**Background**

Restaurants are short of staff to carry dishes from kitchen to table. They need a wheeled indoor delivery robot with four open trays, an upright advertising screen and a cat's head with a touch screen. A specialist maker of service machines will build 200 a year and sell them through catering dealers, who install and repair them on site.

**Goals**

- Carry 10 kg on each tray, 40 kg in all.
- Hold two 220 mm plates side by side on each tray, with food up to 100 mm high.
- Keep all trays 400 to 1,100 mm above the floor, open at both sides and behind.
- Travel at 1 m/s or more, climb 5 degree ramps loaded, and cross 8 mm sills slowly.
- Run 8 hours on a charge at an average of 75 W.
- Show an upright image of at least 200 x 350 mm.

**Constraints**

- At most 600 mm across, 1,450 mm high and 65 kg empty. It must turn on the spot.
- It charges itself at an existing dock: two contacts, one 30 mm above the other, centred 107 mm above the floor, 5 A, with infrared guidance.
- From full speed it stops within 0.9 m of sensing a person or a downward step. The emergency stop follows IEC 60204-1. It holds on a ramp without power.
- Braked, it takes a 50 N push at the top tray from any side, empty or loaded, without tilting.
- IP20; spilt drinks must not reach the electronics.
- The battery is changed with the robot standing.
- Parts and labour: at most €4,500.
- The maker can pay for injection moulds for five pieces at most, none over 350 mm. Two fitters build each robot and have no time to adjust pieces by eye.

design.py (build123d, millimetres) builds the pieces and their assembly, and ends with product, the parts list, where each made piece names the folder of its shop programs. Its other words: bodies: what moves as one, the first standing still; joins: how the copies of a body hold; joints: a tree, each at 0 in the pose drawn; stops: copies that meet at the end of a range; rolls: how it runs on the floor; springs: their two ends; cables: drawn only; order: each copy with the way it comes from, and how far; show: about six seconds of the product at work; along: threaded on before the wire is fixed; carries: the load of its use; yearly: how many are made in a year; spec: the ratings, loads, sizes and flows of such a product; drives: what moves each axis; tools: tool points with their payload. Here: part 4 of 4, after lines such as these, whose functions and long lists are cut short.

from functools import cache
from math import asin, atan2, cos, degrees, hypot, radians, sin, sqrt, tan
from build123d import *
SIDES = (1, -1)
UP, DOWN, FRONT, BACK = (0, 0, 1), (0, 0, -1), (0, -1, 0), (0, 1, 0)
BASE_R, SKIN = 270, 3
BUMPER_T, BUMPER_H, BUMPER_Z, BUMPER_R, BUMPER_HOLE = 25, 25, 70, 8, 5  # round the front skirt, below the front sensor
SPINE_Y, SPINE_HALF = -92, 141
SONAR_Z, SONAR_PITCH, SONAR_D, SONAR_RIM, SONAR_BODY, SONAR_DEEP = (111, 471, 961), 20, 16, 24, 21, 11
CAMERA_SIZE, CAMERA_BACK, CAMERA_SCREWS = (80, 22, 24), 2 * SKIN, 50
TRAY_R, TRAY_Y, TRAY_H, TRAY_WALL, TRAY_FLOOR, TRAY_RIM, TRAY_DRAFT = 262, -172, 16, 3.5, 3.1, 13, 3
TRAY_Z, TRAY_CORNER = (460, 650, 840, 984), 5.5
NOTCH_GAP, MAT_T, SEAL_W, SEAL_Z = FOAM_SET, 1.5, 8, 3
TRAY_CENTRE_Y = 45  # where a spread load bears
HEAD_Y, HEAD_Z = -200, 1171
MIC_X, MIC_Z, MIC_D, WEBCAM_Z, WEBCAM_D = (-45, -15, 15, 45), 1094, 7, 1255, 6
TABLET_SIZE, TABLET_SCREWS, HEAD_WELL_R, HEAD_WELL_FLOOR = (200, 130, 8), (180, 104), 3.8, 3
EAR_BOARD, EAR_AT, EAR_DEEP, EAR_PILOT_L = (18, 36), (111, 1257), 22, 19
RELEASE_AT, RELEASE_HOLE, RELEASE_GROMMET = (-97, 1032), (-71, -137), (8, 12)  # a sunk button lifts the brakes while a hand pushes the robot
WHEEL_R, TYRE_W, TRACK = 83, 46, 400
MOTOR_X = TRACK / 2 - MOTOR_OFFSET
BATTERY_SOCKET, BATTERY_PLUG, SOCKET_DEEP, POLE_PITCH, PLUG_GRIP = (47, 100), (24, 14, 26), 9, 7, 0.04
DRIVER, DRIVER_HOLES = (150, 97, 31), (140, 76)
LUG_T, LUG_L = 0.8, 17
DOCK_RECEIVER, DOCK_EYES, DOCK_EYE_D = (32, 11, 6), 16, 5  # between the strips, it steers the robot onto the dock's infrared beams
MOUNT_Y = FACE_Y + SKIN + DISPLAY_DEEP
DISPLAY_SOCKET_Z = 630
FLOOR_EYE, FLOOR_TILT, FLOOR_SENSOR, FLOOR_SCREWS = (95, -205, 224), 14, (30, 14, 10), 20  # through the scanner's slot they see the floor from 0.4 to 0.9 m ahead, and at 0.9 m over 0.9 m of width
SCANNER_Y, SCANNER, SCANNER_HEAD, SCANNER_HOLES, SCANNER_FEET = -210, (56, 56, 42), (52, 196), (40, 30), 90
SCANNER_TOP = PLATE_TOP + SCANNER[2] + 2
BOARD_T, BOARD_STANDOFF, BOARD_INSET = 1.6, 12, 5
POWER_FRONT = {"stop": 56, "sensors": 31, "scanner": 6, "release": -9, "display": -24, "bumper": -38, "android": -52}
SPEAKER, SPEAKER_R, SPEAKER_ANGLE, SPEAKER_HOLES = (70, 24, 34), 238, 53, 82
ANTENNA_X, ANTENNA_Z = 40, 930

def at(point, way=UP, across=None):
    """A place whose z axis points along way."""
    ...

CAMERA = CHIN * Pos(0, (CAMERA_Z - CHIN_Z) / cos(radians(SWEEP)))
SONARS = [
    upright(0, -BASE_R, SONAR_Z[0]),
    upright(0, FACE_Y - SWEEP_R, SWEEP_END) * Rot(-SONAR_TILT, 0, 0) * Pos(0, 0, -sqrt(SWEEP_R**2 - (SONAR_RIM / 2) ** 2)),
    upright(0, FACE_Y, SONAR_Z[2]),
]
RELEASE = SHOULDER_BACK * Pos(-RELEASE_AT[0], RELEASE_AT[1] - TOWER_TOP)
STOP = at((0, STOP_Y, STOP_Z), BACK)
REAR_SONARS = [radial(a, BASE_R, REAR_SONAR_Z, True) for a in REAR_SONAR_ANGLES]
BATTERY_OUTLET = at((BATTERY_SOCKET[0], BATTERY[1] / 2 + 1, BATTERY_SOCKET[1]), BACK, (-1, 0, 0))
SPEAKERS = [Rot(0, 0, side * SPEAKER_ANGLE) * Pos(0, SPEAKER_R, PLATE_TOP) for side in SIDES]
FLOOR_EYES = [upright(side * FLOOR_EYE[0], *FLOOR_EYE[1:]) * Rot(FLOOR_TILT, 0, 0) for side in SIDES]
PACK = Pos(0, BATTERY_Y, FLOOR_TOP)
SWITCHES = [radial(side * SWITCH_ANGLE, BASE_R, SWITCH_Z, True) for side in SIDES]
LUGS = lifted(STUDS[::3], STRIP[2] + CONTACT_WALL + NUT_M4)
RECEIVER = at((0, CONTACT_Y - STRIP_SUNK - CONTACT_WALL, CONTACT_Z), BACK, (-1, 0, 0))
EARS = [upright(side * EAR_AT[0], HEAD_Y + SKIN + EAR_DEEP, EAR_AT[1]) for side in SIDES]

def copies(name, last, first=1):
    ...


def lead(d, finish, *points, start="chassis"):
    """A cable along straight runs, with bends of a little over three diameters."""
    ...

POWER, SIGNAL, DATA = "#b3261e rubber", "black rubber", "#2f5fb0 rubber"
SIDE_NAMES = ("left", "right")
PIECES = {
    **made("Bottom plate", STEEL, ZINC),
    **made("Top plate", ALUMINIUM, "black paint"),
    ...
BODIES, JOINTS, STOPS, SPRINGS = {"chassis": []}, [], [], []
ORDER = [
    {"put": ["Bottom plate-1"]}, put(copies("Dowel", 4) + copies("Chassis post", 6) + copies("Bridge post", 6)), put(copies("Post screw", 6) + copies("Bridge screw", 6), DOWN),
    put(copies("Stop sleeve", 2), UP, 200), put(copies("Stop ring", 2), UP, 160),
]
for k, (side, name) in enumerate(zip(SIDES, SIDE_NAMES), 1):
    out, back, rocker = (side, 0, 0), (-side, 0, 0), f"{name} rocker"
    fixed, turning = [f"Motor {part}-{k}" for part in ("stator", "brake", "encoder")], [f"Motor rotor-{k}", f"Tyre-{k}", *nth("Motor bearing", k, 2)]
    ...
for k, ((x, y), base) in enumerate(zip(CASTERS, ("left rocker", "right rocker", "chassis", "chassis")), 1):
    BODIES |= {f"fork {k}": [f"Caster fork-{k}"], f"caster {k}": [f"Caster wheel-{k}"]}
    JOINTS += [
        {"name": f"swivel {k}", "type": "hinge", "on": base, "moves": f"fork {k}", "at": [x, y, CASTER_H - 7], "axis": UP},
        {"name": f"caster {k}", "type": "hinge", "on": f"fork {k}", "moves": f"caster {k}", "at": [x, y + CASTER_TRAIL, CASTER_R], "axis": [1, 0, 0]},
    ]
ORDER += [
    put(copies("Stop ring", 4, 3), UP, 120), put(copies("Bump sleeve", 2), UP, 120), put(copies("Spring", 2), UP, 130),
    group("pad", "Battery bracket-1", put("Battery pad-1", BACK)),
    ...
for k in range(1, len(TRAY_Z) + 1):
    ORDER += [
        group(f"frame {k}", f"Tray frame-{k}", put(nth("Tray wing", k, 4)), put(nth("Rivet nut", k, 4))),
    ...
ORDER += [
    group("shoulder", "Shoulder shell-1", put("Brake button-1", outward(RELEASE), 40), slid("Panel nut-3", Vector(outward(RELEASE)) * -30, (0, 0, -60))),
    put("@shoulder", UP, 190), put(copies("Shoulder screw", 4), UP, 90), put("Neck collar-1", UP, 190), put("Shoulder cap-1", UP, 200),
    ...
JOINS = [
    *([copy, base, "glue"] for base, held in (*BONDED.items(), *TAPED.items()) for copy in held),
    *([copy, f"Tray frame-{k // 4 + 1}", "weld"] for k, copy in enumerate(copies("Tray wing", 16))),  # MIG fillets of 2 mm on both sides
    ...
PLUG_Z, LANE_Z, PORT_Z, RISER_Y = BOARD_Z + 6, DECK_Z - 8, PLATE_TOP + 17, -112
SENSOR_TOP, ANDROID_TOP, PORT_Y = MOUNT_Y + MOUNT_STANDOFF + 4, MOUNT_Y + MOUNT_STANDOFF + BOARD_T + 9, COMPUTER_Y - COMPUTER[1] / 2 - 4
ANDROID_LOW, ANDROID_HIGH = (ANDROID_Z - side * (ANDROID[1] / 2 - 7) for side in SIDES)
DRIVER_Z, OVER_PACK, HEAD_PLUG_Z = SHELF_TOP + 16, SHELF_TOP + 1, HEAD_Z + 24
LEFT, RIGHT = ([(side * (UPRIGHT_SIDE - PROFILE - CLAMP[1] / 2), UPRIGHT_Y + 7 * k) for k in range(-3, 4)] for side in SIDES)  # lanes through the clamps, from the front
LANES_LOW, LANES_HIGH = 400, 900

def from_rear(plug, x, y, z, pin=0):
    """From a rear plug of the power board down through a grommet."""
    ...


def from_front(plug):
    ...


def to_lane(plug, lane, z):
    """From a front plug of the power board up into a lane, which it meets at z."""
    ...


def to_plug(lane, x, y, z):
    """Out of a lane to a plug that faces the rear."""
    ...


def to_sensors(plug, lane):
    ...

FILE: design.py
def from_android(x, lane, z):
    return to_plug(lane, x, ANDROID_TOP, z)[::-1]


def to_neck(lane, x, y, z):
    """From a lane up through the neck to z."""
    return (*lane, LANES_HIGH), (x, y, 965), (x, y, z)


def to_computer(x, port):
    """Over the power board to a port of the computer."""
    return (x, 60, LANE_Z), (port, 100, PORT_Z), (port, PORT_Y, PORT_Z)


def to_battery(pole):
    """Back over the battery and round through its plug to a contact."""
    x, y, z = (PACK * BATTERY_OUTLET * Pos(-pole * POLE_PITCH, 0)).position
    turn = y + BATTERY_PLUG[2] + 16
    return (x, 130, OVER_PACK), (x, turn, OVER_PACK), (x, turn, z), (x, y, z)


def into(place, depth, run):
    """Into the back of a unit that is depth deep."""
    return [(place * Pos(0, 0, -depth - more)).position for more in (run, 0)]


def into_floor_sensor(k, x, run):
    """Down into the top of a floor sensor, at its inlet or outlet."""
    return into(FLOOR_EYES[k] * at((x, 0, -FLOOR_SENSOR[2] / 2), FRONT), FLOOR_SENSOR[1] / 2, run)


def into_rear_sonar(k, x, run):
    return into(REAR_SONARS[k] * Pos(x, 0), SONAR_PLUG, run)


SONAR_PLUG = SONAR_DEEP + BOARD_T + 6
CABLES = [
    *(lead(4.5, finish, *from_rear("battery", x, 84, OVER_PACK, pin), *to_battery(pole)) for finish, pin, x, pole in ((POWER, 3.6, 46, 1), (SIGNAL, -3.6, 41, 0))),
    lead(3, DATA, (12, PORT_Y, PORT_Z), (12, 92, PORT_Z - 7), (-33, 92, PORT_Z - 7), (-33, 92, 208), (20, 112, 208), *to_battery(-1)),
    *(lead(4.5, finish, *from_rear("drive", x, 84, DRIVER_Z - 5, pin), (x, DRIVER[1] / 2 + 10, DRIVER_Z - 5)) for finish, pin, x in ((POWER, -3.6, 31), (SIGNAL, 3.6, 36))),
    lead(3.5, DATA, *from_rear("driver", -44, 76, DRIVER_Z - 5), (-44, DRIVER[1] / 2 + 10, DRIVER_Z - 5)),
    lead(5, SIGNAL, *from_rear("socket", 38, 93, 195), (80, 110, 195), *into(SWITCHES[1], 30, 50)),
    lead(3.5, SIGNAL, *from_rear("switch", -48, 92, 185), (-80, 110, 185), *into(SWITCHES[0], 30, 50)),
    *(lead(3.5, finish, *from_rear("strips", x, 84, z, pin), (turn.X, 150, z), (turn.X, turn.Y, z), turn, *((place * Pos(LUG_L + run, 0, 2.5)).position for run in (14, 0)))
      for finish, pin, x, z, place in ((POWER, -2.5, -40, 193, LUGS[0]), (SIGNAL, 2.5, -35, 185, LUGS[1])) for turn in [(place * Pos(LUG_L + 14, 0, 32)).position]),
    lead(4, POWER, *from_rear("computer", -12, 100, PLUG_Z)[:2], (-12, 100, PORT_Z), (-12, PORT_Y, PORT_Z)),
    *(lead(d, finish, (side * (MOTOR_X - 10), y, WHEEL_R), (side * 103, y, WHEEL_R), (side * 110, 9 * y, 140), (side * 105, 2 * y, DRIVER_Z), (side * (DRIVER[0] / 2 + 5), 2 * y, DRIVER_Z), start=f"{name} rocker")
      for side, name in zip(SIDES, SIDE_NAMES) for d, finish, y in ((6, SIGNAL, 3.5), (4, DATA, -4.5))),
    *(lead(3, POWER, (side * (MOTOR_X - 10), -1, WHEEL_R + 6), (side * 110, -1, WHEEL_R + 6), (side * 98, -1, 130), (side * 97, 40, 160), (side * 97, 40, 218),
           *from_rear(f"{name} brake", side * 53, 84, 218)[::-1], start=f"{name} rocker") for side, name in zip(SIDES, SIDE_NAMES)),
    lead(4, POWER, *to_lane("stop", LEFT[6], 330), *to_neck(LEFT[6], 10, -138, 1186), (18, -164, 1202), *into(STOP, 32, 26)),
    lead(4, POWER, *to_lane("release", RIGHT[6], 345), (*RIGHT[6], 930), (*RELEASE_HOLE, 975), (*RELEASE_HOLE, 1018), *into(RELEASE, 30, 24)),
    lead(3, SIGNAL, *from_front("bumper"), (POWER_FRONT["bumper"], -138, PLUG_Z), (0, -138, PLUG_Z), (0, -138, BUMPER_Z), (0, -BASE_R, BUMPER_Z)),
    lead(3.5, DATA, *into_floor_sensor(1, -5, 38)[::-1], (-58, -166, 300), (-62, -125, 410), (*RIGHT[3], 440), *to_sensors("floor bus", RIGHT[3])),
    lead(3.5, DATA, *into_floor_sensor(0, -5, 27)[::-1], (56, -166, 250), (-56, -166, 250), *into_floor_sensor(1, 5, 27)),
    lead(3.5, DATA, *to_sensors("rear bus", LEFT[4])[::-1], (*LEFT[4], 440), (58, -117, 405), (-2, -118, 335), (-2, -118, 218), (-18, -80, 218), (-18, 125, 218), (-78, 180, 190), *into_rear_sonar(2, 4, 24)),
    lead(3, DATA, *into_rear_sonar(2, -4, 16)[::-1], *into_rear_sonar(1, 4, 12)),
    lead(3, DATA, *into_rear_sonar(1, -4, 12)[::-1], (28, 238, 129), (68, 224, 129), *into_rear_sonar(0, 4, 20)),
    lead(3, DATA, *into_rear_sonar(0, -4, 32)[::-1], (55, 218, 118), *into(RECEIVER * Pos(-12, 0), DOCK_RECEIVER[2], 23)),
    lead(4.5, SIGNAL, *to_lane("sensors", LEFT[2], 370), *to_sensors("power", LEFT[2])),
    lead(3.5, POWER, *from_front("scanner"), (1, -150, SCANNER_TOP - 16), (1, SCANNER_Y + 33, SCANNER_TOP - 16)),
    lead(4.5, POWER, *to_lane("display", RIGHT[5], 370), *to_plug(RIGHT[5], POWER_FRONT["display"], MOUNT_Y + 8, DISPLAY_SOCKET_Z)),
    lead(4.5, POWER, *to_lane("android", RIGHT[4], 330), *from_android(-40, RIGHT[4], ANDROID_LOW)[::-1]),
    lead(3.5, DATA, (4, -DRIVER[1] / 2 - 6, DRIVER_Z), (8, -128, DRIVER_Z), (8, -128, 310), (*LEFT[5], LANES_LOW), *to_sensors("driver", LEFT[5])),
    lead(3.5, SIGNAL, *into(SONARS[0], SONAR_PLUG, 36)[::-1], (-8, -128, SONAR_Z[0]), (-8, -128, 310), (*RIGHT[2], LANES_LOW), *to_sensors("low sonar", RIGHT[2])),
    lead(3.5, SIGNAL, *into(SONARS[1], SONAR_PLUG, 20)[::-1], (22, -138, 430), (*LEFT[3], 425), *to_sensors("middle sonar", LEFT[3])),
    lead(3.5, SIGNAL, *into(SONARS[2], SONAR_PLUG, 16)[::-1], (8, -166, 984), (36, -140, 982), (*LEFT[4], 930), *to_sensors("top sonar", LEFT[4])),
    lead(4, DATA, *to_sensors("computer", RIGHT[1])[::-1], (*RIGHT[1], 350), (-38, -135, 300), (-38, -135, LANE_Z), *to_computer(-38, -30)),
    lead(4, DATA, (-7, SCANNER_Y + 33, SCANNER_TOP - 16), (-7, -160, SCANNER_TOP - 16), (-66, -145, LANE_Z), *to_computer(-66, -44)),
    lead(4, DATA, *into(CAMERA * Pos(0, 4), CAMERA_BACK + CAMERA_SIZE[2] + 4, 30)[::-1], (66, -176, 350), (66, -176, LANE_Z), *to_computer(66, 44)),
    lead(5, DATA, *from_android(40, LEFT[1], ANDROID_LOW), (*LEFT[1], 340), (46, -135, 305), (46, -135, LANE_Z), *to_computer(46, 30)),
    lead(5, DATA, (20, ANDROID_TOP, ANDROID_LOW), (20, -134, ANDROID_LOW), (20, -134, DISPLAY_SOCKET_Z), (20, MOUNT_Y + 8, DISPLAY_SOCKET_Z)),
    lead(5, DATA, *from_android(0, LEFT[2], ANDROID_HIGH), *to_neck(LEFT[2], 0, -138, HEAD_PLUG_Z), (0, HEAD_Y + SKIN + TABLET_SIZE[2] + 10, HEAD_PLUG_Z)),
    lead(3, SIGNAL, *from_android(-18, RIGHT[0], ANDROID_HIGH), *to_neck(RIGHT[0], -7, -146, HEAD_PLUG_Z), (-45, -168, HEAD_PLUG_Z), (-45, -172, MIC_Z), (-45, HEAD_Y + SKIN + 3, MIC_Z)),
    lead(3, SIGNAL, *from_android(18, LEFT[0], ANDROID_HIGH), *to_neck(LEFT[0], 7, -146, 1225), (7, -162, WEBCAM_Z), (7, HEAD_Y + SKIN + 6, WEBCAM_Z)),
    *(lead(3, SIGNAL, *to_sensors(f"{name} ear", lane)[::-1], *to_neck(lane, side * 6, y, 1198), *((ear * Pos(0, below, BOARD_T + 2)).position for below in (-52, 2 - EAR_BOARD[1] / 2)))
      for side, name, ear, lane, y in zip(SIDES, SIDE_NAMES, EARS, RIGHT[2:0:-1], (-128, -134))),
    *(lead(3, SIGNAL, *from_android(side * 53, lane, ANDROID_LOW), (*lane, LANE_Z), (lane[0], 60, LANE_Z),
           *((place * Pos(0, -SPEAKER[1] / 2 - run, SPEAKER[2] / 2)).position for run in (50, 0))) for side, lane, place in zip(SIDES, (LEFT[0], RIGHT[0]), SPEAKERS[::-1])),
    *(lead(1.5, SIGNAL, *((side * ANTENNA_X, y, z) for y, z in ((ANDROID_TOP, ANDROID_HIGH), (-156, ANDROID_HIGH), (-156, 830), (-110, 900), (SPINE_Y - SKIN - 1, 905)))) for side in SIDES),
]

product = {
    "name": "Restaurant delivery robot",
    "yearly": 200,
    "pieces": PIECES,
    "bodies": BODIES,
    "joins": JOINS,
    "joints": JOINTS,
    "stops": STOPS,
    "springs": SPRINGS,
    "drives": [{"joint": f"{name} wheel", "by": [f"Motor stator-{k}", f"Motor rotor-{k}"], "rated": 5, "peak": 12, "speed": 1080, "brake": True} for k, name in enumerate(SIDE_NAMES, 1)],
    "rolls": {"along": FRONT, "wheels": [*([f"{name} wheel", f"Tyre-{k}"] for k, name in enumerate(SIDE_NAMES, 1)), *([f"caster {k}", f"Caster wheel-{k}"] for k in (1, 2, 3, 4))]},
    "tools": [{"on": f"Tray-{k}", "at": [0, TRAY_CENTRE_Y, z + TRAY_FLOOR + MAT_T], "payload_kg": 10} for k, z in enumerate(TRAY_Z, 1)],
    "carries": [{"on": [copy], "newtons": 100} for copy in copies("Tray", 4)],
    "cables": CABLES,
    "order": ORDER,
    "show": [
        {"light": True, "seconds": 0.5},
        {"move": {"roll": 900}, "seconds": 2.4},
        {"move": {f"swivel {k}": 180 for k in (1, 2, 3, 4)}, "seconds": 0.7},
        {"move": {"roll": 0}, "seconds": 2.4},
    ],
    "spec": {"size": [2 * (BASE_R + BUMPER_T), None, 1312], "grams": 64000, "volts": 25.6, "watts": 75, "run_hours": 8, "ip": 20},
}
